**Background**
Small packing, hardware and electronics shops move light parts between trays, fixtures and conveyors by hand. They need a four-axis SCARA robot arm that stands on a bench beside the operator. A separate control cabinet exists and supplies it.

**Goals**
- Reach 600 mm, vertical stroke 160 mm, payload up to 4 kg.
- Short presses of up to 375 N at the tool, for inserting parts.
- Shoulder ±115°, elbow ±125°, tool ±270°.
- Tool speed in plan 5.5 m/s. Lift 800 mm/s while the tool turns at 2,000°/s.
- With 4 kg and the arm stretched, each arm joint reaches full speed in 0.4 s. Duty is two shifts of pick and place.
- Repeatability ±0.03 mm.
- Signals and two 4 mm air tubes at the outer arm for the customer's gripper.

**Constraints**
- Bench: four M10 bolts on a 144 mm square. Tool face: ISO 9409-1-31.5-4-M5.
- The fixed base stays within 220 mm wide by 250 mm deep, without mating plugs. Nothing rises more than 800 mm above the bench.
- Mass 12.3 kg without cabinet.
- Supply 220 V, 50 Hz; 800 W of motors in total.
- Protection IP54.
- The load must not sink when power fails, and an operator must be able to free it by hand. Joint positions survive a power cut.
- Running into an end stop at full speed with 4 kg must not break the arm.
- 400 robots a year. A middle-priced product.
- The maker is a small machine builder with milling, turning, sheet-metal work, welding, painting and assembly. It buys from foundries, forges, plastics and rubber moulders, extruders, gear cutters, electronics assemblers and drive suppliers.

The designer's answer:

## What the numbers ask

The load's inertia at the shoulder is 4 × 0.6² = 1.44 kg m². I estimate 1.95 more for the arm, so 3.4 in all. About the elbow it is 4 × 0.275² = 0.30, plus about 0.3. A 375 N press at full reach puts 375 × 0.6 = 225 N m on the shoulder bearing and 103 N m on the elbow's. One foot bolt on the diagonal then carries 225 / (2 × 0.102) = 1.1 kN, which is easy for M10.

## Where each motion sits

The links are 325 and 275 mm.

| Choice | Taken | Rejected, and why |
|---|---|---|
| Lift | One shaft at the arm's end | Lifting both arms on a column: about 9.7 kg plus the load, 134 N to hold instead of 47 N |
| Lift and turn | One hollow shaft with screw and spline tracks, two rotary nuts | Separate screw and spline shaft: a second long shaft and a bridge between them |
| Joint reducers | Strain wave | Planetary with 3 arcmin of backlash: 0.5 mm at 600 mm |
| Elbow motor | On the elbow axis | In the base with a belt: saves 0.78 × 0.325² = 0.08 kg m², 2 % of the inertia, and adds belt stretch |
| Cables | Conduit arch between the joint axes | Through the joints: the motor shafts stand there |

The arch ends in swivel glands on the shoulder and elbow axes, so its ends keep their distance at every pose. The bundle lies straight with both joints at zero and twists by at most 130 + 140 = 270°.

## Torque at four axes

With its flexspline held, a reducer of 80:1 gives 81:1 at the circular spline, and 50:1 gives 51:1.

| Axis | Motor and ratio | Rated / peak | Needed |
|---|---|---|---|
| Shoulder | 400 W, 81:1 | 34 / 74 N m, the reducer's limit | 3.4 × 5.97 / 0.4 = 51 N m |
| Elbow | 200 W, 51:1 | 16 / 34 N m, the reducer's limit | 0.6 × 9.48 / 0.4 = 14 N m |
| Lift | 100 W, belt 36:24, lead 20 mm | 125 / 375 N | 4.8 kg × 9.81 = 47 N to hold |
| Roll | 100 W, 10.125:1 | 2.9 / 8.6 N m | depends on the gripper |

The lift motor's 0.32 N m gives 0.32 × 1.5 × 2π / 0.020 = 151 N, about 125 N after losses.

Turning the spline nut alone would screw the shaft up or down, so the lift motor follows the roll. For the same reason both small motors have brakes: the load could turn the spline nut with 47 × 0.020 / 2π = 0.15 N m and sink through a held screw nut. One button on the arm frees both. From the mains alone it would be dead when power fails, so a 24 V, 1.2 Ah backup battery with its charger must come with each robot and be fitted in the cabinet; it isn't in the model yet. It is to feed the button's line, and that line alone: diodes keep its current from the other circuits, and the brakes still fall. Both brakes together draw 2 × 0.3 = 0.6 A, so half a charge holds them free for 0.6 / 0.6 = 1 hour.

## Ten to one in a 120 mm arm

A single belt stage with a 16-tooth pinion needs 162 teeth, 155 mm across even at 3 mm pitch. I use two stages, 72:24 and 54:16, through an intermediate shaft in two 6000 bearings. The peak of 8.6 N m pulls 200 N at the last belt, so 110 N a strand keeps the slack side tight. Only the small pulleys have rims, and the endless belts slide onto the large ones. Each belt is set from above with an eccentric cam.

## Stopping a runaway arm

At full speed the stretched arm carries ½ × 3.4 × 5.97², about 60 J. A post behind the shoulder has a 20 × 20 urethane buffer on each flank, 59 mm from the axis, for a lug inside the inner arm. I estimate 6.5 mm of squeeze and 18.5 kN. The arm then stands at 136.8° and would reach the cable bracket at 137.4°. The post's tenon takes the shear in the motor flange. The flange's six M5 screws and dowel must then hold 18.5 × 59 = 1,090 N m, which is still to be worked out.

The elbow's stop is a 7075 lever in a urethane bush, for 27 J. Rubber buffers stand 3 mm beyond each end of the lift.

## Thin castings against the mass limit

Motors, reducers and the shaft with its nuts weigh 3.17 + 1.38 + 1.68 = 6.2 kg, half the allowance. The castings therefore have 3.4 mm walls in most places. The inner arm is a closed box, with ribs tying the reducer seats to it.

| Pieces | Material | Process, and what it asks |
|---|---|---|
| Base, both arms | A356, T6 | Sand cast round cores, milled, painted; 1° draft, bosses at the threads |
| Top and lower covers, shoulder cap | ABS | Injection moulded; 2 mm walls on the covers, 1° draft |
| Motor flange, nut pulleys, sleeves, housing, spacers, upper collar, cams | 6061-T6 | Turned, then milled or drilled where needed |
| Stop post; elbow stop | 6061-T6; 7075-T6 | Milled; turned and milled |
| Intermediate shaft | C45 | Turned, toothed, journal ground |
| Tool flange, lower collar | 303 | Turned, drilled; collar slit |
| Cable bracket and its lid, access plate, small discs | 304 | Laser-cut; bracket strips bent, bracket welded |
| Connector, gland and bottom plates, elbow cap | 5052-H32 | Laser-cut |
| Motor plates | 6061-T6 | Laser-cut, tapped |
| Gaskets; wipers | EPDM foam or sheet; felt | Die-cut |
| Lift buffers | NBR | Cut from extruded tube |
| Battery board | FR4 | Etched, soldered |

At 400 a year a sand pattern is a modest outlay. Milling the outer arm from solid would start from a 408 × 120 × 116 mm block of 15 kg, most of it swarf. Both nut seats in the outer arm are bored in one pass, because one shaft runs through both.

## Keeping dust and splashes out

Under the covers, 1.5 mm foam is squeezed to 1 mm, with a solid foot at each screw as the limit. The lift shaft stays bare. Felt wipers fill its ball tracks, a lip seal runs on the upper sleeve and a felt ring on the lower one. Panel fittings sit on rubber washers.

## Leads and memory

Power and encoder sockets have different sizes and opposite keys. Their inner plugs differ too, so they cannot be crossed. A lithium cell behind the access plate keeps all four encoders counting, and a spare can be plugged in before the old one comes off.

## Building and servicing

The shoulder motor, flange and stop post go into the base as one unit, followed by the reducer and inner arm. The outer arm is filled on the bench, set on the elbow and screwed from below. The harness is plugged in with the arm open; covers, conduit and connector plate follow. Belts, battery, harness and the outer arm's motors are reached under covers, caps and plates. The shoulder motor comes out upward, with the inner arm off.

## Check against the brief

| Target | Verdict |
|---|---|
| Reach, stroke | Met: 325 + 275 = 600 mm; 160 mm |
| Payload 4 kg | Lift force met; arm sag, estimated at 0.2 mm, to be tested |
| Press 375 N | Not shown: the lift's 375 N peak rests on estimated losses. If it measures less, the motor needs a smaller pulley. At full reach the arm may bend 2 mm; this and the bearings' moment rating are to be checked, and may ask for a larger shoulder reducer |
| Angles | Met: ±130°, ±140°, ±360° |
| Tool speed | Met: 5.97 × 0.6 + 9.48 × 0.275 = 6.2 m/s |
| Lift while turning | Met: about 1,000 mm/s at 2,000°/s, with the motor at 5,000 rpm |
| Full speed in 0.4 s | Met by calculation for one joint at a time: 0.27 s shoulder, 0.17 s elbow, at peak torque. Both together, the same way, missed: with load, shaft and nuts 51 + (0.6 + 5.68 × 0.325 × 0.275) × 23.7 = 77 N m at the shoulder, over 74. That needs a larger reducer; the buyer must say if it is meant |
| Two-shift duty | To be tested; at rated torque the shoulder needs 0.6 s. Reducer life over the cycle is to be worked out |
| Repeatability | To be tested |
| Gripper services | Met: user socket and two air unions on the arm |
| Bench and tool faces | Met: four M10 on 144 mm; four M5 on a 31.5 mm circle |
| Base and height | Met: 190 × 218 mm; about 700 mm at the arch |
| Mass 12.3 kg | Missed: estimated 14.1 kg, 15 % over |
| Supply | Met: 220 V; 400 + 200 + 100 + 100 = 800 W |
| IP54 | Designed for, to be tested; if the felt lets water in, the shaft needs bellows |
| No sinking, position memory | Met: the brakes hold 151 N and 3.2 N m against 47 N and 0.15 N m; the cell lasts 1.2 Ah / 1 mA = 1,200 hours or more |
| Freeing the load by hand | Met by the button on the arm while the cabinet has power; open for a power failure until the backup battery is added |
| Crash into a stop | To be tested |
| Middle price | Not costed |

The tightest spot is the elbow crash. The arm ends at 144.2° and the lower cover touches at 144.3°, so at the end of the tolerances the cover can be brushed. The shoulder has 0.6° left, on an estimated squeeze. Before release the elbow's stop block and the shoulder's lug must be widened to meet earlier; the ±125° and ±115° asked for leave room. A buffer or bush is changed after a crash. The extra mass comes with standard motors and reducers. With most walls already at 3.4 mm I see no cheap way to take off 14.1 − 12.3 = 1.8 kg, so the buyer must answer before release: may the robot weigh 14.1 kg?

design.py (build123d, millimetres) builds the pieces and their assembly, and ends with product, the parts list, where each made piece names the folder of its shop programs. Its other words: bodies: what moves as one, the first standing still; joins: how the copies of a body hold; joints: a tree, each at 0 in the pose drawn; stops: copies that meet at the end of a range; loops: pins that close a linkage; couples: gears, screws, belts and cables; cables: drawn only; order: each copy with the way it comes from, and how far; show: about six seconds of the product at work; stands: false if it is held, hung or bolted down; mounted: what a wall, door or bench holds; part_of: the larger machine; in_place: wound, tied or threaded where it sits; carries: the load of its use; yearly: how many are made in a year; spec: the ratings, loads, sizes and flows of such a product; drives: what moves each axis; tools: tool points with their payload; unit: two parts of one bought reducer or screw. Part 1 of 4:

FILE: design.py
"""Four-axis SCARA robot: 600 mm reach, 160 mm stroke, 4 kg payload."""

import functools
import math

from build123d import *


# Links, heights and ranges
INNER_LENGTH, OUTER_LENGTH = 325, 275
INNER_Z, OUTER_Z = 231, 316  # undersides of the two arms above the table
SHOULDER_POSE, SHOULDER_RANGE, SHOULDER_STOP = 90, 130, 130.5  # a stop is the angle at which its buffer is first touched
ELBOW_POSE, ELBOW_RANGE, ELBOW_STOP = -90, 140, 140.6
STROKE, STROKE_UP, OVERTRAVEL, ROLL_RANGE, ROLL_POSE = 160, 91, 3, 360, -43
CAST_DRAFT, MOULD_DRAFT, CAST_FILLET = 1, 1, 3
LEAD_IN, EDGE = 0.5, 0.3  # chamfers on seats, and on other turned edges
EDGE_BREAK = 0.4  # the castings' milled edges that a hand meets are broken on the mill
PILOT_PLAY, RUN_PLAY = 0.02, 0.06  # both come off the shaft
PITCH = {3: 0.5, 4: 0.7, 5: 0.8, 6: 1, 10: 1.5}
CLEAR = {3: 3.4, 4: 4.5, 5: 5.5, 6: 6.6}
CAP_HEAD = {3: (5.5, 2.5), 4: (7, 3), 5: (8.5, 4), 6: (10, 5), 10: (16, 8)}  # ISO 4762: head, key
SUNK_HEAD = {4: 8.96}  # ISO 10642
UP, DOWN, EAST, WEST, NORTH, SOUTH = (0, 0, 1), (0, 0, -1), (1, 0, 0), (-1, 0, 0), (0, 1, 0), (0, -1, 0)
STANDING = (Align.CENTER, Align.CENTER, Align.MIN)


def tan(angle):
    return math.tan(math.radians(angle))


def polar(r, angle, centre=(0, 0)):
    return centre[0] + r * math.cos(math.radians(angle)), centre[1] + r * math.sin(math.radians(angle))


def circle_of(count, d, start=0, centre=(0, 0)):
    return [polar(d / 2, start + 360 * k / count, centre) for k in range(count)]


def corners(dx, dy, centre=(0, 0)):
    return [(centre[0] + i * dx, centre[1] + j * dy) for i, j in ((1, 1), (-1, 1), (-1, -1), (1, -1))]


def level(spots, z):
    return [(x, y, z) for x, y in spots]


def stepped(z, *steps):
    """A turned contour as (diameter, z), from z upward; each step is a diameter and the z at which it ends."""
    points = []
    for d, end in steps:
        points += [(d, z), (d, end)]
        z = end
    return points


# Base
FOOT_W, FOOT_D, FOOT_T = 190, 230, 21  # the foot's top falls to both sides of the parting, with the draft
FOOT_BOLTS, FOOT_HOLE, BOLT_WASHER = corners(72, 72), 12, (10.5, 20, 2)  # M10 on a 144 square
BOLT_SEAT = FOOT_T - (FOOT_BOLTS[0][0] - BOLT_WASHER[1] / 2) * tan(CAST_DRAFT)
FOOT_DOWELS, FOOT_DOWEL_D = [(-81, 52), (81, 52)], 6
FOOT_RELIEF, FOOT_RIM = 15, 3.5  # hollow underside
COLUMN_D, BASE_H, COLUMN_CHAMFER, COLUMN_FILLET = 162, 220, 8, 5
SIDE_FLAT, REAR_FLAT = 73, 68
BASE_WALL, BASE_DECK, BASE_BORE, WALL_BOSS = 3.4, 5, 120, 8
BOTTOM_Z, BOTTOM_T, BOTTOM_LAP, BOTTOM_BOSS = 14, 1, 2, (9.5, 7)  # the plate that closes the column seals on a seat inside the foot
BOTTOM_SCREWS = [(x, min(y, REAR_FLAT - 7)) for x, y in circle_of(6, COLUMN_D - 14, 30)]
PANEL_T, WINDOW_R, PANEL_GASKET, PANEL_GAP, PANEL_PLAY = 1, 6, 0.6, 0.5, 0.3
ACCESS_Z, ACCESS_SIZE, ACCESS_WINDOW, ACCESS_SCREWS = 60, (64, 68), (46, 50), corners(27, 29)
MARK_HOLES, MARK_TAP = [(-20, 195), (20, 195)], 7  # M4, for a home switch or a cable clip
SOCKET_Z, SOCKET_SIZE, SOCKET_WINDOW, SOCKET_SCREWS, SOCKET_T = 78, (72, 104), (50, 86), corners(31, 47), 2  # connector plate
BASE_POWER, BASE_ENCODER, BASE_USER, BASE_AIR = (-6, -19), (-6, 19), (15, 0), [(17, -34), (17, 34)]
BASE_EARTHS, EARTH_Z, EARTH_BOSS, EARTH_SPOT = [(-16, 57), (16, 57)], 23, (11, 9), (12, 1.5)  # a spot-faced, tapped boss for each earth lead, inside the column
PORT_Z, PORT_SIZE, PORT_WINDOW, PORT_SCREWS, PORT_T = 175, (74, 58), (48, 44), corners(32, 18), 2  # bracket foot
PORT_Y = REAR_FLAT + PANEL_GAP + PORT_T

# Shoulder motor flange: the bright ring; z = 0 is its seat on the base
FLANGE_D, FLANGE_T, FLANGE_SEAT, FLANGE_SPIGOT, FLANGE_BOSS_D = 148, 8, 6, 3, 90
FLANGE_SCREWS, FLANGE_SINK, FLANGE_TAP = circle_of(6, 132), 5, 10
FLANGE_DOWEL, DOWEL, DOWEL_HOLE = polar(66, -30), (6, 12), 6.1  # it clocks the flange, with its stop and zero mark, and shares the stop's torque with the screws

# Shoulder stop: one post behind the axis, with a buffer on each flank for a wedge-shaped lug inside the inner arm
# With 4 kg at full speed the arm brings 23 J if the elbow gives way, and 60 J if it stays stretched. A buffer takes these in about 4 and 6.5 mm, with 11.5 and 18.5 kN at the end.
# The arm then stands at 136.8 degrees at most; it would reach the bracket at 137.4.
STOP_RADIUS, STOP_AXIS, STOP_ANGLE = 59, 12, 29  # each buffer's middle: from the axis, above the flange, and round from the post's middle
STOP_BUFFER, STOP_STUD = (20, 20), (6, 10)  # across and long
STOP_POST, STOP_TAP = (46.5, 71, 22.5), (16, 12)  # inner face, outer radius, height; threads for screws and studs
STOP_TENON, STOP_TENON_X, STOP_SINK, STOP_PLAY = (18, 26, 4), 56.5, 5, (0.1, 0.2)  # the tenon takes the shear in its pocket: play round it and under it
STOP_SCREWS = [(54, -7), (54, 7)]  # two M6 from below keep the post from tipping, with 6 kN at most
STOP_LUG_X, STOP_LUG_STOCK, FLANK_CUT = 47.5, 1.6, (10, 43, 67)  # its flanks are milled: cutter, from, to
STOP_LUG_ANGLE = 180 - SHOULDER_STOP - STOP_ANGLE

# Hat-type strain wave reducers with crossed roller bearings; z = 0 is the flexspline's seat
SHOULDER_GEAR = dict(size=20, ratio=80, od=90, ring=19, length=28.5, out=70, cup=50.6, circle=84, out_circle=62, seal=54)
ELBOW_GEAR = dict(size=17, ratio=50, od=80, ring=17, length=26.5, out=60, cup=42.6, circle=74, out_circle=54, seal=46)
GEAR_SCREWS, OUTPUT_SCREWS, GEAR_TAP, OUTPUT_TAP, OUTPUT_SINK, OUTPUT_GRIP = 12, 16, 9, 6, 2.5, 5
HAT_SEAL, CORD, CORD_GROOVE = 56, 1.5, (2, 1.2)
MOTOR_GAP, HUB_D, HUB_LEAD = 12, 25, (22.5, 20)  # motor face to flexspline; the wave generator's hub, whose nose and its angle open the seal's lip
SEAL_D, SEAL_W, SEAL_Z, SEAL_GRIP = 52, 7, -7.5, 0.2  # the lip seal is pressed home onto a shoulder

# Pockets under the motor flange, between its own screws and between the motor's
RIM_POCKETS = dict(angles=(30, 150, 210, 270), r=58.5, long=22, wide=24, face=-FLANGE_SPIGOT, deep=7)
HUB_POCKETS = dict(angles=(0, 90, 180, 270), r=33, long=22, wide=8.5, face=FLANGE_SEAT - MOTOR_GAP, deep=8.5)

# AC servo motors: standard 60 and 40 mm frames; z = 0 is the flange face
FRAME_60 = dict(side=60, flange=7, pilot=50, pilot_h=3, circle=70, bolts=4, bolt=5, shaft=14, shaft_l=30)
FRAME_40 = dict(side=40, flange=6, pilot=30, pilot_h=2.5, circle=46, bolts=2, bolt=4, shaft=8, shaft_l=25)
SHOULDER_MOTOR, ELBOW_MOTOR, BRAKED_MOTOR = 95, 76, 102  # body lengths; lift and roll take the same motor
PLUG, PLUG_X, PLUG_END = (11, 11, 18), 6.5, 4
SHAFT_SHOULDER, WASHER_Z, WASHER_D, WASHER_T = 4, 18.2, 22, 2.5  # the wave generator is clamped between the shaft's shoulder and a washer, which covers the keyway
MOTOR_KEY, MOTOR_KEY_Z, SHAFT_FLAT = (5, 16, 0.3), 21, 0.5  # DIN 6885 key on the large shafts, a flat on the small ones

# Inner arm; z = 0 is its underside
SHOULDER_R, BEAM_W, INNER_H, NECK_R = 78, 101, 59, 45
INNER_TOP_R, INNER_LOW_R, ZERO_MARK, ELBOW_MARK = 5, 3, (4, 2), -75  # each joint is at zero when its two notches line up
INNER_WALL, INNER_SOLE, DRUM_R, HUB_HOLLOW, HUB_RELIEF = 3.4, 3, 74, 52, 1  # the sole is cast thicker and faced
HUB_RIBS, ELBOW_RIBS = (30, 135), (-ELBOW_MARK, 130)  # ribs stand at these angles on both sides
HUB_WINDOWS, ELBOW_RING = (circle_of(4, 106), 22), (63, 40)  # the core's prints; bore and lower end of the ring under the elbow's seat
DRAIN_AT, DRAIN_BOSS = (71, -43), (14, 8)
CAP_D, CAP_T, CAP_SINK, CAP_MOUTH, CAP_BOSS, CAP_PLAY, CAP_TAP, CAP_SPOT = 136, 2, 3, 72, 5, 0.6, 8, (7.2, 2.3)
CAP_GATE_FLAT = 0.5  # a flat on the cap's rim keeps the gate's vestige clear of the recess
CAP_GASKET, CAP_BEAD, CAP_RIB, CAP_WASHER = 1.5, (78, 1.2, 0.5), (1.4, 4.8), (3.2, 7, 0.5)  # the foam is stuck over the windows, and the cap's bead squeezes it by a third round the mouth
ELBOW_CAP_D, ELBOW_MOUTH, ELBOW_CAP_SCREWS, ELBOW_CAP_TAP = 86, 70, circle_of(3, 78), 6
ELBOW_PORT, PORT_BOSS, PLUG_RING, PLUG_COLLAR = (10, 1, 8), (18, 7.5), (10.2, 14, 1), (14, 3)  # DIN 908 M10 x 1; behind it lie the elbow's grease and the screw that frees its motor
SHOULDER_SEAT = BASE_H + FLANGE_SEAT + SHOULDER_GEAR["length"] - INNER_Z
ELBOW_SEAT = INNER_H - OUTPUT_SINK
PLUG_SEAT = ELBOW_SEAT - PORT_BOSS[1]
CAP_Z = INNER_H - CAP_SINK + CAP_GASKET
CAP_POST_Z = CAP_Z - CAP_BOSS

# Elbow stop: the block on the inner arm is the head of a lever, which goes down through a urethane bush and rocks in a slot in the sole; z as on the inner arm
# With 4 kg at full speed the outer arm brings 27 J. The head takes that in about 3 mm, with 18 kN at the end and 350 MPa in its shank; the arm then stands at 144.2 degrees, and its cover would touch at 144.3.
BLOCK_X, BLOCK_HEAD, BLOCK_BLANK, BLOCK_R = INNER_LENGTH - 57, (INNER_H + 1, INNER_H + 14), 30, 1
BLOCK_FRONT, BLOCK_BACK, BLOCK_HALF = 8, (-10.5, 5.5), 14  # its two bevels lie parallel to the lug's flanks
BUSH, BUSH_Z, BUSH_GRIP = (20, 32, 20), 38.5, 0.3  # tight on the shank and in its bore, so it seals too
BLOCK_WAIST, BLOCK_TAIL, BLOCK_PIVOT, BLOCK_PLAY, BLOCK_TAP = 19, (18, 8), 7, 0.3, 9  # the flat tail clocks the head
BLOCK_BORE, BLOCK_BOSS, BLOCK_WEB = 24, (41, 31), 16  # the boss runs from the top skin to the sole

# Outer arm: x runs from the elbow to the quill, z = 0 is its underside
OUTER_HALF, OUTER_H, OUTER_REAR, CORNER_R = 60, 93, 73, 8
SKIRT_H, SKIRT_X, SKIRT_R = 9, 134, 70
WAIST_D, WAIST_LOW, WAIST_HIGH, WAIST_BACK, WAIST_FILLET, WAIST_EDGE, WAIST_DRAFT = 79, 8, 76, 4, 5, 2.5, 1.5
PAD_W, PAD_H, PAD_HOLES, PAD_TAP, PAD_NOTCH = 50, 17, 35, 7, (5, 2, 14)
PANEL_X, PANEL_Z, PANEL_R, PANEL_DEPTH = (-23, 262), (16, 78), 10, 0.8
BOSS_D, BOSS_H, LUG_R, LUG_W, LUG_FILLET = 94, 23, 57, 48, 3
OUTER_WALL, PANEL_WALL, OUTER_FLOOR, WAIST_FLOOR, DECK_D, RIB_Z, BOSS_DEPTH = 3.4, 3.8, 3.4, 4, 84, 8, 13
BARREL_RELIEF, BARREL_WINDOW, BOSS_RELIEF = (72, 15, 78), (50, 50), (86, 16)
BRIDGE, POST_Z, LIFT_PAD_Z, ROLL_PAD_Z, ROLL_TAP = (7, 7), 89, 113, 11, 8.3
GEAR_SEAT_Z = INNER_Z + ELBOW_SEAT + ELBOW_GEAR["length"] - OUTER_Z
GEAR_PILOT_Z, DECK_Z = BOSS_RELIEF[1] - BOSS_H, GEAR_SEAT_Z + MOTOR_GAP
NOSE_X, QUILL_AT, KEEL = OUTER_LENGTH + OUTER_HALF, (OUTER_LENGTH, 0), OUTER_HALF * tan(CAST_DRAFT)
PAD_LEVELS = (PAD_H / 2 - SKIRT_H, OUTER_H - PAD_H / 2)

# Covers: z = 0 is the rim, and the lower cover is drawn rim down
GASKET_GAP, GASKET_T, COVER_FOOT, COVER_WALL = 1, 1.5, 7.6, 2  # a foot round each screw limits the foam's squeeze to a third
COVER_FILLET = COVER_WALL / 2  # inside, where a screw groove or the seal's cup meets the wall
TOP_H, TOP_EDGE, TOP_STEP, TOP_SHELF, TOP_SCOOP, TOP_POINT = 49, 7, 10, (16, 29), (175, 247), 232
TOP_BOSS = (58, 18, 38, 6)  # across, high; its bore, and the depth of the cup round it, which holds a lip seal
BOSS_SEAL = (35, 42, 4)  # level with the boss's top, so that no water stands on it
LOW_H, LOW_EDGE, LOW_STEP, LOW_SHELF, LOW_COVE, LOW_SCOOP = 46, 6, 11, 26, 3, (230, 270)
LOW_RAMP = (149, 184)  # where the sloping back starts and ends on the centre line
LOW_BOSS = (56, 17, 49, COVER_WALL)  # the bore passes over collar and tool flange
GROOVE_W, GROOVE_FLOOR, GROOVE_Y, GROOVE_EDGE, COVER_TAP = 8.5, 3, 55, 1.5, 9.5
TOP_SCREWS = [(x, side * GROOVE_Y) for x in (-31, 116, 253) for side in (1, -1)]
LOW_SCREWS = [(277, GROOVE_Y), (277, -GROOVE_Y), (OUTER_LENGTH + GROOVE_Y, 0), (SKIRT_X + OUTER_HALF - GROOVE_Y, 0)]

# Ball screw spline, 20 x 20, and its two rotary nuts
QUILL_D, QUILL_BORE, QUILL_L, QUILL_LEAD, QUILL_Z = 20, 14, 423, 20, 149
TRACK_R, TRACK_DEPTH, TRACK_START, TRACK_TURNS, QUILL_FLAT = 1.5, 0.9, 22, 18, 1
NUT_D, NUT_FLANGE, NUT_SCREWS, NUT_TAP, NUT_PROUD = 56, (72, 6), circle_of(6, 64, 30), 11.5, 12.5
SCREW_NUT = dict(length=48, ring=15, hub=39, circle=31)
SPLINE_NUT = dict(length=63, ring=19, hub=43.5, circle=36)
QUILL_PASS, BUFFER_D, BUFFER_T = 20.6, 27, 12  # a crash at full speed squeezes a buffer to half its length
WIPER, CUP_WIPER = (QUILL_D - 2 * TRACK_DEPTH, 28, 3), (47, 72, 3)  # oiled felt: on the quill, where it fills the ball tracks, and round the stop sleeve
COLLAR_D, TOOL_FLOOR, TOOL_H, TOOL_DISC, TOOL_NECK = 42, 6, 20, 8, (26, 11.5)
TOOL_SPIGOT, TOOL_RECESS, TOOL_CIRCLE, TOOL_PIN = 40, (20, 4), 31.5, 5  # ISO 9409-1-31.5-4-M5
TOOL_HOLES = circle_of(4, TOOL_CIRCLE, 45)
CLAMP_H, CLAMP_CONE, CLAMP_SLIT, CLAMP_SCREW, CLAMP_SEAT, CLAMP_SPOT, CLAMP_TURN = 12, 3, 1.5, 14.5, 4.5, 7.5, -42
CROWN_D, CROWN_H, CROWN_NECK, CROWN_LIP, CROWN_SET, CROWN_SCREWS = 33, 24, 14, 2, 18, (90, 270)
DOG_SCREW, DOG_POINT = (5, 8), (3.5, 1.5)  # ISO 4028; the points stand in the quill's wall
TOOL_SET = (TOOL_NECK[1] + TOOL_H) / 2
TOOL_Z, CROWN_Z = QUILL_Z - TOOL_FLOOR, QUILL_Z + QUILL_L + CROWN_LIP - CROWN_H
LIFT_RANGE = (STROKE_UP - STROKE - OVERTRAVEL, STROKE_UP + OVERTRAVEL)
LOWER_STOP = TOOL_Z + TOOL_H + CLAMP_H + CLAMP_CONE + LIFT_RANGE[1] - OUTER_Z  # faces of the two buffers, on the outer arm
UPPER_STOP = CROWN_Z + LIFT_RANGE[0] - OUTER_Z

# Belt drives
HTD_5M = dict(pitch=5, land=0.57, back=1.17, tooth=1.49, sunk=0.55, depth=2.16, root=1.56, tip=0.45, flank=6)  # ISO 13050: the belt, then the pulley's groove
HTD_3M = dict(pitch=3, land=0.38, back=0.8, tooth=0.85, sunk=0.3, depth=1.28, root=0.91, tip=0.3, flank=6)
LIFT_BELT, ROLL_BELT, SPLINE_BELT = (105, 36, 24, 9, HTD_5M), (87, 72, 24, 9, HTD_3M), (70, 54, 16, 12, HTD_5M)  # teeth on the belt and on its two pulleys, width, form
RIM_T, RIM_PROUD, BELT_ROOM, PULLEY_PILOT, SET_SCREW = 1.5, 2.2, 1.5, 1.5, (4, 5)  # only the small pulleys have rims, so each belt slides onto its large one


def pitch_r(teeth, form=HTD_5M):
    return teeth * form["pitch"] / (2 * math.pi)


def tip_d(teeth, form=HTD_5M):
    return 2 * (pitch_r(teeth, form) - form["land"])


def rim_d(teeth, form=HTD_5M):
    return round(tip_d(teeth, form) + 2 * RIM_PROUD)


def centres(belt):
    """The distance between the pulleys at which the belt is taut."""
    r1, r2, length = pitch_r(belt[1], belt[4]), pitch_r(belt[2], belt[4]), belt[0] * belt[4]["pitch"]
    distance = length / 2
    for _ in range(20):
        lean = math.asin((r1 - r2) / distance)
        distance = (length - math.pi * (r1 + r2) - 2 * lean * (r1 - r2)) / (2 * math.cos(lean))
    return distance


def meshed(belt, heading, first):
    """The angle of the belt's second pulley when the first stands at that angle and the belt runs off along heading."""
    return heading + (first - heading - 180) * belt[1] / belt[2] + 180 / belt[2] * (belt[0] % 2)


LAY_HEADING, ROLL_HEADING = 167, 236  # quill to layshaft, layshaft to roll motor
LIFT_AT = (OUTER_LENGTH - centres(LIFT_BELT), 0)
LAY_AT = polar(centres(SPLINE_BELT), LAY_HEADING, QUILL_AT)
ROLL_AT = polar(centres(ROLL_BELT), ROLL_HEADING, LAY_AT)
LAY_TURN = meshed(SPLINE_BELT, LAY_HEADING, ROLL_POSE)
NARROW_FACE, WIDE_FACE = ROLL_BELT[3] + BELT_ROOM, SPLINE_BELT[3] + BELT_ROOM
LIFT_PLANE, ROLL_PLANE, SPLINE_PLANE = 119, -12.5, -37.5  # lower edges of the toothed faces, on the outer arm
WHEEL_Z = SPLINE_PLANE + WIDE_FACE + RIM_T
LIFT_PULLEY = dict(teeth=LIFT_BELT[2], form=HTD_5M, bore=8, hub=(20, 8), rim=RIM_T)  # catalogue pulleys; z = 0 is the hub's end
ROLL_PULLEY = dict(teeth=ROLL_BELT[2], form=HTD_3M, bore=8, hub=(16, 7.5), rim=1.2)
LAY_WHEEL = dict(teeth=ROLL_BELT[1], form=HTD_3M, bore=14, hub=(26, ROLL_PLANE - WHEEL_Z), rim=0)

# Motor plates, the layshaft's housing, and the cams that set the three belts from above
PLATE_T, PLATE_SIZE, PLATE_DISC, PLATE_SLOT, SLOT_TRAVEL = 4, (76, 26), 41, (29.5, 8), 4
CAM_D, CAM_THROW, CAM_T, CAM_FLATS, CAM_H = 16, 2, 4, 10, 8
LIFT_SCREWS, ROLL_SCREWS = corners(*PLATE_SLOT, LIFT_AT), corners(*PLATE_SLOT, ROLL_AT)
BEARING, BEARING_SPACER, BEARING_LIP, CIRCLIP = (10, 26, 8), 14, 2, (27.2, 1.2)  # 6000, DIN 472 26 x 1.2
JOURNAL_D, JOURNAL_SHORT, RING_SHOULDER = 10.01, 0.3, LAY_WHEEL["bore"]  # 10 m5; it ends short, so that its screw clamps inner rings and spacer
LAY_D, LAY_H, LAY_FLANGE, LAY_HOLES, LAY_POCKET, LAY_HOLE, ROLL_HOLE = 32, 36, (58, 6), circle_of(3, 50, 60), 63, 37, 32
LAY_KEY_Z, HUB_KEYWAY, LAY_TAP, WHEEL_WEB, LAY_CAM_Z = -12, 2.3, 11, (60, 3.5), 15
LAY_TOP = BEARING_LIP + 2 * BEARING[2] + BEARING_SPACER
LAYSHAFT_L = LAY_TOP - JOURNAL_SHORT - SPLINE_PLANE
LAY_SCREWS = [(LAY_AT[0] + x, LAY_AT[1] + y) for x, y in LAY_HOLES]
LIFT_CAM, ROLL_CAM = [(x + (PLATE_SIZE[0] + CAM_D) / 2, y + side * 9) for (x, y), side in ((LIFT_AT, 1), (ROLL_AT, -1))]
LAY_CAM = polar(CAM_THROW, LAY_HEADING + 90, polar((LAY_D + CAM_D) / 2, LAY_HEADING - 180, LAY_AT))
CAMS = [(LIFT_CAM, LIFT_PAD_Z, -90), (ROLL_CAM, ROLL_PAD_Z, 90), (LAY_CAM, LAY_CAM_Z, LAY_HEADING - 90)]  # screw, seat, and the heading of the throw
SPLINE_WEB_Z, NUT_PULLEY_GRIP = -27, 8
NECK_FLANGE, NECK_HOLLOW, NECK_FLOOR, NECK_CUP = (49, 2.5), 31, 2.5, 32  # the nut sleeve rises from the screw nut's pulley through the top cover's seal, with a wiper under its floor and the upper buffer on it, in a cup that lets it bulge
NECK_SCREWS, NECK_TAP = circle_of(3, 42, 30), 7
SLEEVE_D, SLEEVE_MOUTH, SLEEVE_HOLLOW, SLEEVE_FLOOR = 47.5, 45.2, 45, 3  # the stop sleeve is a cup, which fills the lower cover's bore

# Gland plate under the top cover's window
GLAND_PLATE_T, POST_H, POST_MARGIN = 3, 45, 6
WINDOW_GASKET, WINDOW_HUG = 5.5, 0.5  # the cover squeezes the foam's edge to 4; its middle fills the window, and its holes are tight on the fittings
POSTS = [(x, y) for x in (-47, LIFT_SCREWS[1][0]) for y in (31, -31)]
COVER_WINDOW = (3.5, 97, 54, 10)  # centre x, length, width, corner
ARM_AIR, ARM_USER, ARM_BUTTON = [(44, -15), (44, 15)], (-33, 14), (-33, -14)
KEY_HOLE = 6  # a key reaches the lift motor's rear screws through the plate
GLAND_PLATE_Z = OUTER_Z + POST_Z + POST_H + GLAND_PLATE_T

# Earth terminals, M4, one for each lead: a toothed washer on bare metal, the lug, a spring washer, and a screw or nut
ARM_EARTHS, PLATE_EARTH, EARTH_STUD = [(LIFT_SCREWS[1][0], -44), (LIFT_SCREWS[0][0], -31)], (22, -29), (4, 10)
TOOTHED_WASHER, LUG_T, SPRING_WASHER = (4.3, 8, 0.5), 0.8, (4.1, 7.6, 0.9)

# Panel fittings: thread, its pitch, length behind the flange, flange, and what stands out in front
POWER_SOCKET, ENCODER_SOCKET = (25, 1.5, 9, (30, 3), (23, 20)), (20, 1.5, 9, (24, 3), (16, 16))  # M23 with pins and M16 with female contacts, keyed opposite ways: neither takes the other's cable
USER_SOCKET, BUTTON, AIR_UNION = (12, 1, 8, (16, 3), (12, 12)), (12, 1, 18, (16, 5), (9, 6.5)), (8, 0.75, 14, (12, 6), (7.5, 12.5))
POWER_PLUG, ENCODER_PLUG = (20, 1, 6, (22, 7)), (16, 1, 6, (18, 7))  # the motors' leads end in plugs of two sizes on the sockets' backs: thread, pitch, its length, and body
SOCKET_BACKS = {POWER_SOCKET: (POWER_PLUG, 0), ENCODER_SOCKET: (ENCODER_PLUG, 180), USER_SOCKET: (None, 0)}  # each socket's plug, and the angle of its key; the user lead is soldered to its sockets
LOCK_NUTS = {8: (10, 3), 12: (15, 2.5), 20: (24, 3), 25: (30, 3.5), 32: (36, 4)}  # across flats, height
PANEL_SEAL, SEAL_GAP = 1, 0.8  # a rubber washer under each fitting's flange, free and squeezed

# Conduit bracket: the middle lines of its two strips as (y, z)
BRACKET_W, BRACKET_T, BRACKET_BEND, BRACKET_TOP, LID_T = 54, 1, 1.5, 347, 1.2
SIDE_EDGE = 0.25  # the sides' edges are broken as the welded bracket is brushed; alike on both faces, so that one piece serves left and right
RAIL_W, RAIL_T, RAIL_RELIEF, LID_GASKET, LID_GAP = 7.5, 2, 43, 1, 0.8  # the rail runs round sides and back, and clears the gland's nut at any angle
BELLY = [(-22.5, BRACKET_TOP), (-22.5, 319.5), (68, 319.5), (112.5, 278), (112.5, 199.5), (PORT_Y, 199.5)]  # behind the inner arm the leg is slim, to leave the buffers their travel
BACK = [(77, 346.6), (122.5, 301.1), (122.5, 182.5), (90.5, 150.5), (PORT_Y, 150.5)]
LID_Y, LID_L, LID_PITCH = 27, 100, 44
RAIL_X = (BRACKET_W - RAIL_W) / 2 - BRACKET_T
LID_SCREWS = [(side * RAIL_X, LID_Y + k * LID_PITCH) for side in (1, -1) for k in (-1, 0, 1)]

# Corrugated conduit in two swivel glands, M32 x 1.5; its middle line as (x, z)
CONDUIT_D, CONDUIT_BORE, CONDUIT_PITCH, CONDUIT_RIB = 32, 26, 4, 1.5
GLAND_THREAD, GLAND_TAIL, GLAND_D, GLAND_H, GLAND_GRIP, BUNDLE_D = 32, 8, 44, 55, 18, 23.5
BASE_GLAND_Z, ARM_GLAND_Z = BRACKET_TOP + LID_GAP + LID_T, GLAND_PLATE_Z + SEAL_GAP
ARCH = [(-2, 470), (2, 529), (19, 581), (50, 628), (94, 664), (159, 682), (221, 672), (272, 637), (307, 586), (323, 535)]

# Encoder battery and its board, on the back of the access plate
BOARD_SIZE, BOARD_T, BOARD_AT, BOARD_HOLES, BOARD_SPACER = (42, 22), 1.6, (0, 12), [(-17, 0), (17, 0)], 4
BOARD_PLUGS = [(-6, -6), (6, -6), (0, 7)]  # cell, spare cell, encoders
CELL, CELL_AT, CLIP_STUD, STUD_FLANGE, STUD_L = (14.5, 25), (-6, -13), (14, -13), (4.5, 0.8), 10  # 1/2 AA
STUDS = [(BOARD_AT[0] + x, BOARD_AT[1] + y) for x, y in BOARD_HOLES] + [CLIP_STUD]

# Turned contours, outside and inside
SEAL_SEAT = FLANGE_SEAT + SEAL_Z
MOTOR_FLANGE = (stepped(FLANGE_SEAT - MOTOR_GAP, (FLANGE_BOSS_D, -FLANGE_SPIGOT), (BASE_BORE - 0.1, 0), (FLANGE_D, FLANGE_T)),
                stepped(FLANGE_SEAT - MOTOR_GAP, (FRAME_60["pilot"], SEAL_SEAT - 0.1)) + [(FRAME_60["pilot"] + 0.2, SEAL_SEAT)] + stepped(SEAL_SEAT, (SEAL_D, FLANGE_SEAT), (SHOULDER_GEAR["od"], FLANGE_T)))
STOP_BLOCK = (stepped(-BLOCK_PLAY, (BLOCK_WAIST, BLOCK_PIVOT)) + stepped(BUSH_Z - 1, (BUSH[0], BLOCK_HEAD[0]), (BLOCK_BLANK, BLOCK_HEAD[1])), [])
NUT_PULLEY_HUB, NUT_PULLEY_H = LIFT_PLANE - 1 - OUTER_H - NUT_PROUD, LIFT_PLANE + NARROW_FACE + 0.5 - OUTER_H - NUT_PROUD  # z = 0 is the nut's end face
NECK_SEAT = NUT_PULLEY_H - PULLEY_PILOT
NUT_PULLEY = (stepped(-PULLEY_PILOT, (43, NUT_PULLEY_HUB), (tip_d(LIFT_BELT[1]), NUT_PULLEY_H)), stepped(-PULLEY_PILOT, (SCREW_NUT["hub"], 0), (QUILL_PASS, NECK_SEAT), (NECK_FLANGE[0], NUT_PULLEY_H)))
NECK_H, NECK_BUFFER = (z - OUTER_H - NUT_PROUD - NECK_SEAT for z in (OUTER_H + GASKET_GAP + TOP_H + TOP_BOSS[1], UPPER_STOP - BUFFER_T))  # z = 0 is its seat on the pulley
NECK_WIPER = NECK_BUFFER - NECK_FLOOR - WIPER[2]
NUT_SLEEVE = (stepped(0, (NECK_FLANGE[0] - PILOT_PLAY, NECK_FLANGE[1]), (BOSS_SEAL[0], NECK_H)),
              stepped(0, (NECK_HOLLOW, NECK_WIPER), (WIPER[1], NECK_WIPER + WIPER[2]), (QUILL_PASS, NECK_BUFFER), (NECK_CUP, NECK_H)))
SPLINE_END, SPLINE_WEB = -SPLINE_PLANE - NUT_PROUD, -SPLINE_WEB_Z - NUT_PROUD  # z = 0 is the nut's end face, z runs away from it
SPLINE_PULLEY = (stepped(-PULLEY_PILOT, (47, SPLINE_END - WIDE_FACE), (tip_d(SPLINE_BELT[1]), SPLINE_END)),
                 stepped(-PULLEY_PILOT, (SPLINE_NUT["hub"], 0), (QUILL_PASS, SPLINE_WEB - WIPER[2]), (WIPER[1], SPLINE_WEB), (77, SPLINE_END)))
SLEEVE_L, SLEEVE_SKIRT = SPLINE_WEB_Z - LOWER_STOP - BUFFER_T, SPLINE_WEB_Z + SKIRT_H + GASKET_GAP + LOW_H + LOW_BOSS[1]
STOP_CUP = (stepped(0, (SLEEVE_D, SLEEVE_SKIRT)), stepped(0, (QUILL_PASS, SLEEVE_L), (SLEEVE_MOUTH, SLEEVE_SKIRT)))
LAYSHAFT = (stepped(0, (tip_d(SPLINE_BELT[2]), WIDE_FACE), (rim_d(SPLINE_BELT[2]), WIDE_FACE + RIM_T), (RING_SHOULDER - PILOT_PLAY, BEARING_LIP - SPLINE_PLANE), (JOURNAL_D, LAYSHAFT_L)), [])
LAY_HOUSING = (stepped(0, LAY_FLANGE, (LAY_D, LAY_H)), stepped(0, (22, BEARING_LIP), (BEARING[1], LAY_H)))
LAY_SPACER = (stepped(0, (BEARING[1] - 0.1, BEARING_SPACER)), stepped(0, (22, BEARING_SPACER)))
INNER_SPACER = (stepped(0, (RING_SHOULDER, BEARING_SPACER)), stepped(0, (BEARING[0] + 0.2, BEARING_SPACER)))
CAM_BLANK = (stepped(0, (CAM_D, CAM_H)), [])
TOOL_FLANGE = (stepped(0, (TOOL_SPIGOT - PILOT_PLAY, TOOL_DISC), TOOL_NECK, (COLLAR_D, TOOL_H)), stepped(0, TOOL_RECESS, (QUILL_BORE, TOOL_FLOOR), (QUILL_D, TOOL_H)))
CLAMP_COLLAR = (stepped(0, (COLLAR_D, CLAMP_H)) + [(BUFFER_D, CLAMP_H + CLAMP_CONE)], stepped(0, (QUILL_D, CLAMP_H + CLAMP_CONE)))
CROWN_COLLAR = (stepped(0, (BUFFER_D, CROWN_NECK), (CROWN_D, CROWN_H)), stepped(0, (QUILL_D, CROWN_H - CROWN_LIP), (QUILL_BORE, CROWN_H)))


# Features that many pieces share

def outline(contours, edge=EDGE):
    """The half section of a turned piece as (radius, z), counter-clockwise, with its square outer corners chamfered."""
    outside, inside = contours
    ring = [Vector(d / 2, z) for d, z in outside + (inside[::-1] or [(0, outside[-1][1]), (0, outside[0][1])])]
    points = []
    for before, here, after in zip(ring[-1:] + ring, ring, ring[1:] + ring[:1]):
        come, go = (here - before).normalized(), (after - here).normalized()
        points += [here - come * edge, here + go * edge] if here.X and come.cross(go).Z > 0.99 else [here]
    return [(p.X, p.Y) for p in points]


def revolved(points, mode=Mode.ADD):
    with BuildSketch(Plane.XZ) as section:
        Polygon(*points, align=None)
    revolve(section.sketch, axis=Axis.Z, mode=mode)


def post(spots, d, z0, z1, mode=Mode.ADD):
    with Locations(*level(spots, z0)):
        Cylinder(d / 2, z1 - z0, align=STANDING, mode=mode)


def block(x0, x1, y0, y1, z0, z1, mode=Mode.ADD):
    with Locations((x0, y0, z0)):
        Box(x1 - x0, y1 - y0, z1 - z0, align=Align.MIN, mode=mode)


def hole(points, way, d, depth, mouth=0, point=False):
    """Holes from the points along way; mouth is the diameter of a 90 degree chamfer, and a blind one ends in the drill's point."""
    r, rim = d / 2, max(mouth, d) / 2
    section = [(0, 0), (rim, 0), *([(r, rim - r)] if mouth else []), (r, depth), (0, depth + point * r * tan(20))]
    cutter = Solid.revolve(Face(Wire.make_polygon([(x, 0, z) for x, z in section])), 360, Axis.Z)
    with Locations(*[Plane(p, z_dir=way).location for p in points]):
        add(cutter, mode=Mode.SUBTRACT)


def seat(point, way, d, depth):
    hole([point], way, d, depth, mouth=d + 2 * LEAD_IN)


def tapped(points, way, size, depth, blind=True):
    hole(points, way, size, depth)
    if blind:
        hole(points, way, size - PITCH[size], depth + 2 * PITCH[size], point=True)


def notch_way(r, angle, z, centre=(0, 0)):
    """The middle line of a zero mark, from outside the rim in to the radius r."""
    return [(*polar(r + reach, angle, centre), z) for reach in (10, 0)]


def notch(r, angle, z0, z1, centre=(0, 0)):
    with BuildSketch(Plane.XY.offset(z0)) as mark:
        with Locations(polar(r + 5, angle, centre)):
            SlotCenterToCenter(10, ZERO_MARK[0], rotation=angle)
    extrude(mark.sketch, amount=z1 - z0, mode=Mode.SUBTRACT)


def on_side(spots, z=0):
    """Points on the base's side flat, from (y, height above z)."""
    return [(-SIDE_FLAT, u, z + v) for u, v in spots]


def on_rear(spots, z=0):
    return [(u, REAR_FLAT, z + v) for u, v in spots]


def rounded_plate(size, r, t, spots=(), d=0):
    """A plate about the origin with its holes."""
    with BuildSketch() as plan:
        RectangleRounded(*size, r)
        if spots:
            with Locations(*spots):
                Circle(d / 2, mode=Mode.SUBTRACT)
    extrude(plan.sketch, amount=t)


# Base

def foot_disc(stock=0):
    """The foot before its four sides are cut."""
    low = FOOT_T - FOOT_D * tan(CAST_DRAFT)
    with BuildPart() as disc:
        with BuildSketch(Plane.XZ):
            Polygon((-FOOT_D, -stock), (FOOT_D, -stock), (FOOT_D, low), (0, FOOT_T), (-FOOT_D, low), align=None)
        extrude(amount=FOOT_D, both=True)
        Cylinder(FOOT_D / 2 + stock, 4 * FOOT_T, mode=Mode.INTERSECT)
    return disc.part


@functools.cache
def base_body():
    """The base as it looks from outside; the mould parts on the plane x = 0."""
    with BuildPart() as body:
        add(foot_disc())
        Box(FOOT_W, FOOT_W, 4 * FOOT_T, mode=Mode.INTERSECT)
        extrude(column_plan(0), amount=BASE_H)
        fillet([e for e in body.edges() if FOOT_T - 2 < e.bounding_box().min.Z and e.bounding_box().max.Z < FOOT_T + 1 and all(math.hypot(v.X, v.Y) < COLUMN_D / 2 + 1 for v in e.vertices())], COLUMN_FILLET)
        revolved([(FLANGE_D / 2, BASE_H), (COLUMN_D - FLANGE_D / 2, BASE_H - 2 * COLUMN_CHAMFER), (COLUMN_D, BASE_H)], Mode.SUBTRACT)
    return body.part


def column_plan(wall):
    with BuildSketch() as plan:
        Circle(COLUMN_D / 2 - wall)
        with Locations((wall - SIDE_FLAT, REAR_FLAT - wall)):
            Rectangle(COLUMN_D, COLUMN_D, align=(Align.MIN, Align.MAX), mode=Mode.INTERSECT)
        fillet(plan.vertices().filter_by(lambda v: v.X < 0 and abs(v.Y) > 1 or v.Y > 1), 10 - wall)
    return plan.sketch


def bottom_seat(z):
    """The column's lower end, with a boss for each screw."""
    with BuildSketch(Plane.XY.offset(z)) as face:
        add(column_plan(-BOTTOM_LAP))
        add(column_plan(BASE_WALL), mode=Mode.SUBTRACT)
        with Locations(*BOTTOM_SCREWS):
            Circle(BOTTOM_BOSS[0] / 2)
    return face.sketch


def foot_relief():
    """The hollow under the foot, round the bosses of bolts and dowels"""
    with BuildPart() as relief:
        with BuildSketch():
            Rectangle(FOOT_W - 2 * FOOT_RIM, FOOT_W - 2 * FOOT_RIM)
            Circle(FOOT_D / 2 - FOOT_RIM, mode=Mode.INTERSECT)
            with PolarLocations(math.hypot(*FOOT_BOLTS[0]) + 10, 4, 45):
                SlotCenterToCenter(20, 22, mode=Mode.SUBTRACT)
            with Locations(*[(x + math.copysign(10, x), y + 10) for x, y in FOOT_DOWELS]):
                RectangleRounded(33, 33, 6.5, mode=Mode.SUBTRACT)
            offset(amount=-CAST_FILLET)
            offset(amount=CAST_FILLET)
        extrude(amount=FOOT_RELIEF)
        fillet(relief.edges().group_by(Axis.Z)[-1], CAST_FILLET - 0.5)
    return relief.part


@functools.cache
def base_room(stock=0):
    """What the core leaves hollow: the column, the foot's underside and three windows; stock lies on the bottom plate's seat"""
    ceiling = BASE_H - BASE_DECK
    with BuildPart() as room:
        extrude(column_plan(BASE_WALL), amount=ceiling)
        revolved([(FLANGE_D / 2, ceiling), (COLUMN_D / 2, ceiling - COLUMN_CHAMFER), (COLUMN_D, ceiling)], Mode.SUBTRACT)
        add(foot_relief())
        extrude(bottom_seat(BOTTOM_Z - stock), amount=BOTTOM_BOSS[1] + stock, mode=Mode.SUBTRACT)
        with BuildSketch(Plane.XY.offset(EARTH_Z - EARTH_SPOT[1])):
            with Locations(*[(x, y + EARTH_BOSS[0] / 2) for x, y in BASE_EARTHS]):
                SlotCenterToCenter(EARTH_BOSS[0], EARTH_BOSS[0], rotation=90)
        extrude(amount=EARTH_BOSS[1] + EARTH_SPOT[1], mode=Mode.SUBTRACT)
        for x, y in FLANGE_SCREWS:
            with BuildSketch(Plane.XY.offset(ceiling)):
                with Locations((1.1 * x, 1.1 * y)):
                    SlotCenterToCenter(0.2 * math.hypot(x, y), 11, rotation=math.degrees(math.atan2(y, x)))
            extrude(amount=-9, mode=Mode.SUBTRACT)
        hole(on_side(ACCESS_SCREWS, ACCESS_Z), EAST, 8, WALL_BOSS - 1)
        hole(on_side(MARK_HOLES), EAST, 10, WALL_BOSS + 3)
        hole(on_rear(SOCKET_SCREWS, SOCKET_Z) + on_rear(PORT_SCREWS, PORT_Z), SOUTH, 10, WALL_BOSS)
        for way, origin, size in ((EAST, on_side([(0, ACCESS_Z)]), ACCESS_WINDOW), (SOUTH, on_rear([(0, SOCKET_Z)]), SOCKET_WINDOW), (SOUTH, on_rear([(0, PORT_Z)]), PORT_WINDOW)):
            with BuildSketch(Plane(origin[0], x_dir=Vector(UP).cross(Vector(way)), z_dir=way)):
                RectangleRounded(*size, WINDOW_R)
            extrude(amount=BASE_WALL + 1, both=True)
    return room.part


def make_base():
    with BuildPart() as base:
        add(base_body())
        add(base_room(), mode=Mode.SUBTRACT)
        seat((0, 0, BASE_H), DOWN, BASE_BORE, BASE_DECK + 1)
        tapped(level(FLANGE_SCREWS, BASE_H), DOWN, 5, FLANGE_TAP)
        hole([(*FLANGE_DOWEL, BASE_H)], DOWN, DOWEL[0], BASE_DECK)
        tapped(level(BOTTOM_SCREWS, BOTTOM_Z), UP, 3, BOTTOM_BOSS[1], blind=False)
        hole(level(FOOT_BOLTS, 0), UP, FOOT_HOLE, FOOT_T)
        hole(level(FOOT_DOWELS, 0), UP, FOOT_DOWEL_D, FOOT_T)
        tapped(on_side(ACCESS_SCREWS, ACCESS_Z), EAST, 3, WALL_BOSS, blind=False)
        tapped(on_side(MARK_HOLES), EAST, 4, MARK_TAP)
        tapped(on_rear(SOCKET_SCREWS, SOCKET_Z) + on_rear(PORT_SCREWS, PORT_Z), SOUTH, 4, WALL_BOSS + 1, blind=False)
        hole(level(BASE_EARTHS, EARTH_Z), DOWN, *EARTH_SPOT)
        tapped(level(BASE_EARTHS, EARTH_Z), UP, 4, EARTH_BOSS[1], blind=False)
    return base.part


def make_bottom_plate():
    with BuildPart() as plate:
        extrude(column_plan(-BOTTOM_LAP), amount=BOTTOM_T)
        hole(level(BOTTOM_SCREWS, 0), UP, CLEAR[3], BOTTOM_T)
    return plate.part


def make_bottom_gasket():
    with BuildPart() as gasket:
        extrude(bottom_seat(0), amount=PANEL_GASKET)
        hole(level(BOTTOM_SCREWS, 0), UP, CLEAR[3], PANEL_GASKET)
    return gasket.part


def motor_holes(frame):
    return circle_of(frame["bolts"], frame["circle"], 45)


def pocket_ends(pockets):
    """The two centres of each pocket under the motor flange."""
    return [level([polar(side * pockets["long"] / 2, angle + 90, polar(pockets["r"], angle)) for side in (-1, 1)], pockets["face"]) for angle in pockets["angles"]]


def behind_axis(spots):
    """Points of the stop post, on the flange."""
    return [(-y, x) for x, y in spots]


def tenon_plan(z, play=0):
    with BuildSketch(Plane.XY.offset(z)) as plan:
        with Locations((STOP_TENON_X, 0)):
            RectangleRounded(STOP_TENON[0] + play, STOP_TENON[1] + play, STOP_TENON[2] + play / 2)
    return plan.sketch


def stop_pocket():
    return tenon_plan(FLANGE_T, STOP_PLAY[0]).rotate(Axis.Z, 180 - SHOULDER_POSE)


def make_motor_flange():
    with BuildPart() as flange:
        revolved(outline(MOTOR_FLANGE, LEAD_IN))
        hole(level(FLANGE_SCREWS, FLANGE_T), DOWN, CLEAR[5], FLANGE_T)
        hole(level(FLANGE_SCREWS, FLANGE_T), DOWN, 9.5, FLANGE_SINK)
        tapped(level(circle_of(GEAR_SCREWS, SHOULDER_GEAR["circle"]), FLANGE_SEAT), DOWN, 3, GEAR_TAP)
        tapped(level(motor_holes(FRAME_60), FLANGE_SEAT), DOWN, 5, MOTOR_GAP, blind=False)
        extrude(stop_pocket(), amount=-STOP_SINK, mode=Mode.SUBTRACT)
        hole(level(behind_axis(STOP_SCREWS), FLANGE_T), DOWN, CLEAR[6], FLANGE_T + FLANGE_SPIGOT)
        for pockets in (RIM_POCKETS, HUB_POCKETS):
            with BuildSketch(Plane.XY.offset(pockets["face"])):
                with Locations(*[Rot(0, 0, angle) * Pos(pockets["r"], 0) for angle in pockets["angles"]]):
                    SlotCenterToCenter(pockets["long"], pockets["wide"], rotation=90)
            extrude(amount=pockets["deep"], mode=Mode.SUBTRACT)
        hole([(*FLANGE_DOWEL, FLANGE_T)], DOWN, DOWEL_HOLE, FLANGE_T)
        notch(FLANGE_D / 2, 180, FLANGE_T - ZERO_MARK[1], FLANGE_T)
    return flange.part


def on_flank(angle, r, side, stock=0):
    """A point on a flank of the stop post or of the lug. It lies half a buffer's length inside the radius at that angle, r along it."""
    x, y = polar(STOP_BUFFER[1] / 2 - stock, angle - 90, polar(r, angle))
    return x, side * y


def wedge(angle, inner, stock=0):
    """The plan of the stop post or of the lug, from its inner face out past the drum."""
    with BuildSketch() as plan:
        Polygon(*[on_flank(angle, r, side, stock) for r, side in ((40, -1), (90, -1), (90, 1), (40, 1))], align=None)
        Rectangle(2 * inner, 2 * inner, mode=Mode.SUBTRACT)
    return plan.sketch


def post_plan():
    with BuildSketch() as plan:
        add(wedge(STOP_ANGLE, STOP_POST[0]))
        Circle(STOP_POST[1], mode=Mode.INTERSECT)
        fillet(plan.vertices(), 1)
    return plan.sketch


def buffer_seats():
    """On the stop post: the middle of each buffer's seat, and the way into it."""
    return [((*on_flank(STOP_ANGLE, STOP_RADIUS, side), STOP_AXIS), (*polar(1, side * (STOP_ANGLE - 90)), 0)) for side in (1, -1)]

def make_stop_post():
    """The shoulder's axis is its z, and z = 0 stands on the flange"""
    tenon = STOP_SINK - STOP_PLAY[1]
    with BuildPart() as stop:
        extrude(post_plan(), amount=STOP_POST[2], dir=UP)
        extrude(tenon_plan(0), amount=-tenon)
        tapped(level(STOP_SCREWS, -tenon), UP, 6, STOP_TAP[0])
        for mouth, way in buffer_seats():
            tapped([mouth], way, STOP_STUD[0], STOP_TAP[1])
    return stop.part


def make_shaft_washer():
    with BuildPart() as washer:
        Cylinder(WASHER_D / 2, WASHER_T, align=STANDING)
        hole([(0, 0, 0)], UP, CLEAR[5], WASHER_T)
    return washer.part


def make_access_plate():
    with BuildPart() as plate:
        rounded_plate(ACCESS_SIZE, 2, PANEL_T, ACCESS_SCREWS, CLEAR[3])
    return plate.part


def make_connector_plate():
    with BuildPart() as plate:
        rounded_plate(SOCKET_SIZE, 2, SOCKET_T, SOCKET_SCREWS, CLEAR[4])
        for spots, fitting in (([BASE_POWER], POWER_SOCKET), ([BASE_ENCODER], ENCODER_SOCKET), ([BASE_USER], USER_SOCKET), (BASE_AIR, AIR_UNION)):
            hole(level(spots, 0), UP, fitting[0] + PANEL_PLAY, SOCKET_T)
    return plate.part


def panel_gasket(size, window, screws, d):
    """The seal between a plate and its window in the base"""
    with BuildPart() as gasket:
        rounded_plate(size, 3, PANEL_GASKET, screws, d)
        with BuildSketch():
            RectangleRounded(*window, WINDOW_R)
        extrude(amount=PANEL_GASKET, mode=Mode.SUBTRACT)
    return gasket.part


def make_access_gasket():
    return panel_gasket(ACCESS_SIZE, ACCESS_WINDOW, ACCESS_SCREWS, CLEAR[3])


def make_connector_gasket():
    return panel_gasket(SOCKET_SIZE, SOCKET_WINDOW, SOCKET_SCREWS, 4)


def make_bracket_gasket():
    return panel_gasket(PORT_SIZE, PORT_WINDOW, PORT_SCREWS, 4)


def make_battery_board():
    with BuildPart() as board:
        rounded_plate(BOARD_SIZE, 3, BOARD_T, BOARD_HOLES, 3.2)
    return board.part


# Conduit bracket: welded from 1 mm stainless sheet; sides and strips are drawn in the (y, z) of the base

def strip_section(line):
    with BuildSketch() as section:
        with BuildLine():
            FilletPolyline(*line, radius=BRACKET_BEND + BRACKET_T / 2)
        trace(line_width=BRACKET_T)
    return section.sketch


def make_bracket_side():
    with BuildPart() as side:
        with BuildSketch():
            with BuildLine():
                FilletPolyline(*BELLY, radius=BRACKET_BEND + BRACKET_T / 2)
                FilletPolyline(*BACK, radius=BRACKET_BEND + BRACKET_T / 2)
                Line(BELLY[-1], BACK[-1])
                Polyline(BELLY[0], (BACK[0][0], BRACKET_TOP), BACK[0])
            make_face()
            add(strip_section(BELLY))
            add(strip_section(BACK))
        extrude(amount=BRACKET_T, dir=UP)
        chamfer(side.edges().filter_by(Plane.XY), SIDE_EDGE)
    return side.part


def make_bracket_belly():
    with BuildPart() as belly:
        extrude(strip_section(BELLY), amount=BRACKET_W - 2 * BRACKET_T, dir=UP)
    return belly.part


def make_bracket_back():
    with BuildPart() as back:
        extrude(strip_section(BACK), amount=BRACKET_W - 2 * BRACKET_T, dir=UP)
    return back.part


def make_bracket_foot():
    with BuildPart() as foot:
        rounded_plate(PORT_SIZE, 3, PORT_T, PORT_SCREWS, CLEAR[4])
        with BuildSketch():
            RectangleRounded(*PORT_WINDOW, WINDOW_R)
        extrude(amount=PORT_T, mode=Mode.SUBTRACT)
    return foot.part


def make_lid_rail():
    half, front, back = BRACKET_W / 2 - BRACKET_T, BELLY[0][0] + BRACKET_T / 2, BACK[0][0] - BRACKET_T / 2 * math.sqrt(0.5)
    with BuildPart() as rail:
        block(-half, half, front, back, 0, RAIL_T)
        block(RAIL_W - half, half - RAIL_W, front, back - RAIL_W, 0, RAIL_T, Mode.SUBTRACT)
        hole([(0, 0, 0)], UP, RAIL_RELIEF, RAIL_T)
        tapped(level(LID_SCREWS, RAIL_T), DOWN, 3, RAIL_T, blind=False)
    return rail.part


def lid_plan():
    with BuildSketch() as plan:
        with Locations((0, LID_Y)):
            RectangleRounded(BRACKET_W, LID_L, 1)
        with Locations(*LID_SCREWS):
            Circle(CLEAR[3] / 2, mode=Mode.SUBTRACT)
        Circle((GLAND_THREAD + PANEL_PLAY) / 2, mode=Mode.SUBTRACT)
    return plan.sketch


def make_bracket_lid():
    with BuildPart() as lid:
        extrude(lid_plan(), amount=LID_T)
    return lid.part


def make_lid_gasket():
    """Seals the lid and, under its nut, the gland"""
    with BuildPart() as gasket:
        extrude(lid_plan(), amount=LID_GASKET)
    return gasket.part


# Inner arm

def inner_plan(z, inset=0):
    with BuildSketch(Plane.XY.offset(z)) as plan:
        Circle(SHOULDER_R - inset)
        with Locations((INNER_LENGTH / 2, 0)):
            SlotCenterToCenter(INNER_LENGTH, BEAM_W - 2 * inset)
        fillet(plan.vertices().filter_by(lambda v: 1 < v.X < SHOULDER_R and abs(v.Y) > 1), NECK_R + inset)
    return plan.sketch


@functools.cache
def inner_arm_body():
    """The inner arm as it looks from outside; the mould parts just above its lower edge."""
    with BuildPart() as body:
        extrude(inner_plan(0), amount=INNER_H, taper=CAST_DRAFT)
        fillet(body.edges().group_by(Axis.Z)[-1], INNER_TOP_R)
        fillet(body.edges().group_by(Axis.Z)[0], INNER_LOW_R)
    return body.part


def drum_room(stock=0):
    """The drum that holds the shoulder reducer, open below, with the lug that meets the stop post's buffers"""
    ceiling = SHOULDER_SEAT - OUTPUT_SINK
    with BuildPart() as drum:
        with BuildSketch(Plane.XZ) as section:
            Polygon((0, -stock), (DRUM_R, -stock), (DRUM_R - ceiling * tan(2), ceiling), (0, ceiling), align=None)
            fillet(section.vertices().group_by(Axis.Y)[-1].sort_by(Axis.X)[-1], CAST_FILLET)
        revolve(axis=Axis.Z)
        post([(0, 0)], HUB_HOLLOW - 2 * INNER_WALL, 0, SHOULDER_SEAT + HUB_RELIEF)
        with BuildSketch(Plane.XY.offset(-stock)):
            add(wedge(STOP_LUG_ANGLE, STOP_LUG_X, STOP_LUG_STOCK))
        extrude(amount=ceiling + stock + 1, dir=UP, mode=Mode.SUBTRACT)
    return drum.part


def lug_flanks(stock=0):
    """Both ends of each of the two cuts that finish the shoulder lug's flanks."""
    return [level([on_flank(STOP_LUG_ANGLE, r, side, stock) for r in FLANK_CUT[1:]], SHOULDER_SEAT - OUTPUT_SINK - 0.5) for side in (1, -1)]


def ribs(centre, angles, r0, r1, z0, z1):
    """Radial ribs, left standing in a room."""
    with Locations(*[Pos(*centre, z0) * Rot(0, 0, side * angle) * Pos(r0, 0) for angle in angles for side in (1, -1)]):
        Box(r1 - r0, INNER_WALL, z1 - z0, align=(Align.MIN, Align.CENTER, Align.MIN), mode=Mode.SUBTRACT)


@functools.cache
def inner_arm_room(stock=0):
    """What the core leaves hollow; stock lies on the faces that are milled. A tube round each reducer's screws and its four ribs tie it to the box"""
    elbow, web = (INNER_LENGTH, 0), SHOULDER_SEAT - OUTPUT_SINK + INNER_WALL
    with BuildPart() as room:
        extrude(inner_plan(INNER_SOLE, INNER_WALL), amount=INNER_H - INNER_SOLE - INNER_WALL, taper=CAST_DRAFT)
        fillet(room.edges().group_by(Axis.Z)[-1] + room.edges().group_by(Axis.Z)[0], CAST_FILLET)
        post([(0, 0)], 2 * (DRUM_R + INNER_WALL), 0, web, Mode.SUBTRACT)
        post([(0, 0)], CAP_D + 6, INNER_H - CAP_SINK - INNER_WALL, INNER_H, Mode.SUBTRACT)
        ribs((0, 0), HUB_RIBS, CAP_MOUTH / 2, BEAM_W, web, INNER_H)
        post([(0, 0)], CAP_MOUTH + 2 * INNER_WALL, 0, INNER_H, Mode.SUBTRACT)
        post([(0, 0)], CAP_MOUTH, SHOULDER_SEAT + OUTPUT_GRIP + stock, INNER_H)
        post([(0, 0)], HUB_HOLLOW, SHOULDER_SEAT + HUB_RELIEF + INNER_WALL, INNER_H)
        post(*HUB_WINDOWS, INNER_H - 10, INNER_H)
        post([(0, 0)], 8, 0, CAP_POST_Z + stock, Mode.SUBTRACT)
        post([DRAIN_AT], DRAIN_BOSS[0], 0, DRAIN_BOSS[1], Mode.SUBTRACT)
        ribs(elbow, ELBOW_RIBS, ELBOW_RING[0] / 2, BEAM_W * 0.6, ELBOW_RING[1], INNER_H)
        post([elbow], ELBOW_RING[0] + 2 * INNER_WALL, ELBOW_RING[1], INNER_H, Mode.SUBTRACT)
        post([elbow], ELBOW_RING[0], ELBOW_RING[1], ELBOW_SEAT - OUTPUT_GRIP - stock)
        post([elbow], PORT_BOSS[0], PLUG_SEAT - stock, INNER_H, Mode.SUBTRACT)
        post([(BLOCK_X, 0)], BLOCK_BOSS[0], BUSH_Z - INNER_WALL, INNER_H, Mode.SUBTRACT)
        post([(BLOCK_X, 0)], BLOCK_BOSS[1], 0, INNER_H, Mode.SUBTRACT)
        block(BLOCK_X, INNER_LENGTH - ELBOW_RING[0] / 2 - 1, -BLOCK_WEB / 2, BLOCK_WEB / 2, ELBOW_RING[1], INNER_H, Mode.SUBTRACT)
        post([elbow], ELBOW_CAP_D + 3, 0, PANEL_T + INNER_WALL, Mode.SUBTRACT)
        post([(INNER_LENGTH + x, y) for x, y in ELBOW_CAP_SCREWS], 9, 0, PANEL_T + ELBOW_CAP_TAP, Mode.SUBTRACT)
        post([elbow], ELBOW_MOUTH - 2 * stock, 0, 10)
    return room.part


def tail_plan(x, z, play=0):
    with BuildSketch(Plane.XY.offset(z)) as plan:
        with Locations((x, 0)):
            SlotOverall(BLOCK_TAIL[0] + play, BLOCK_TAIL[1] + play, rotation=90)
    return plan.sketch
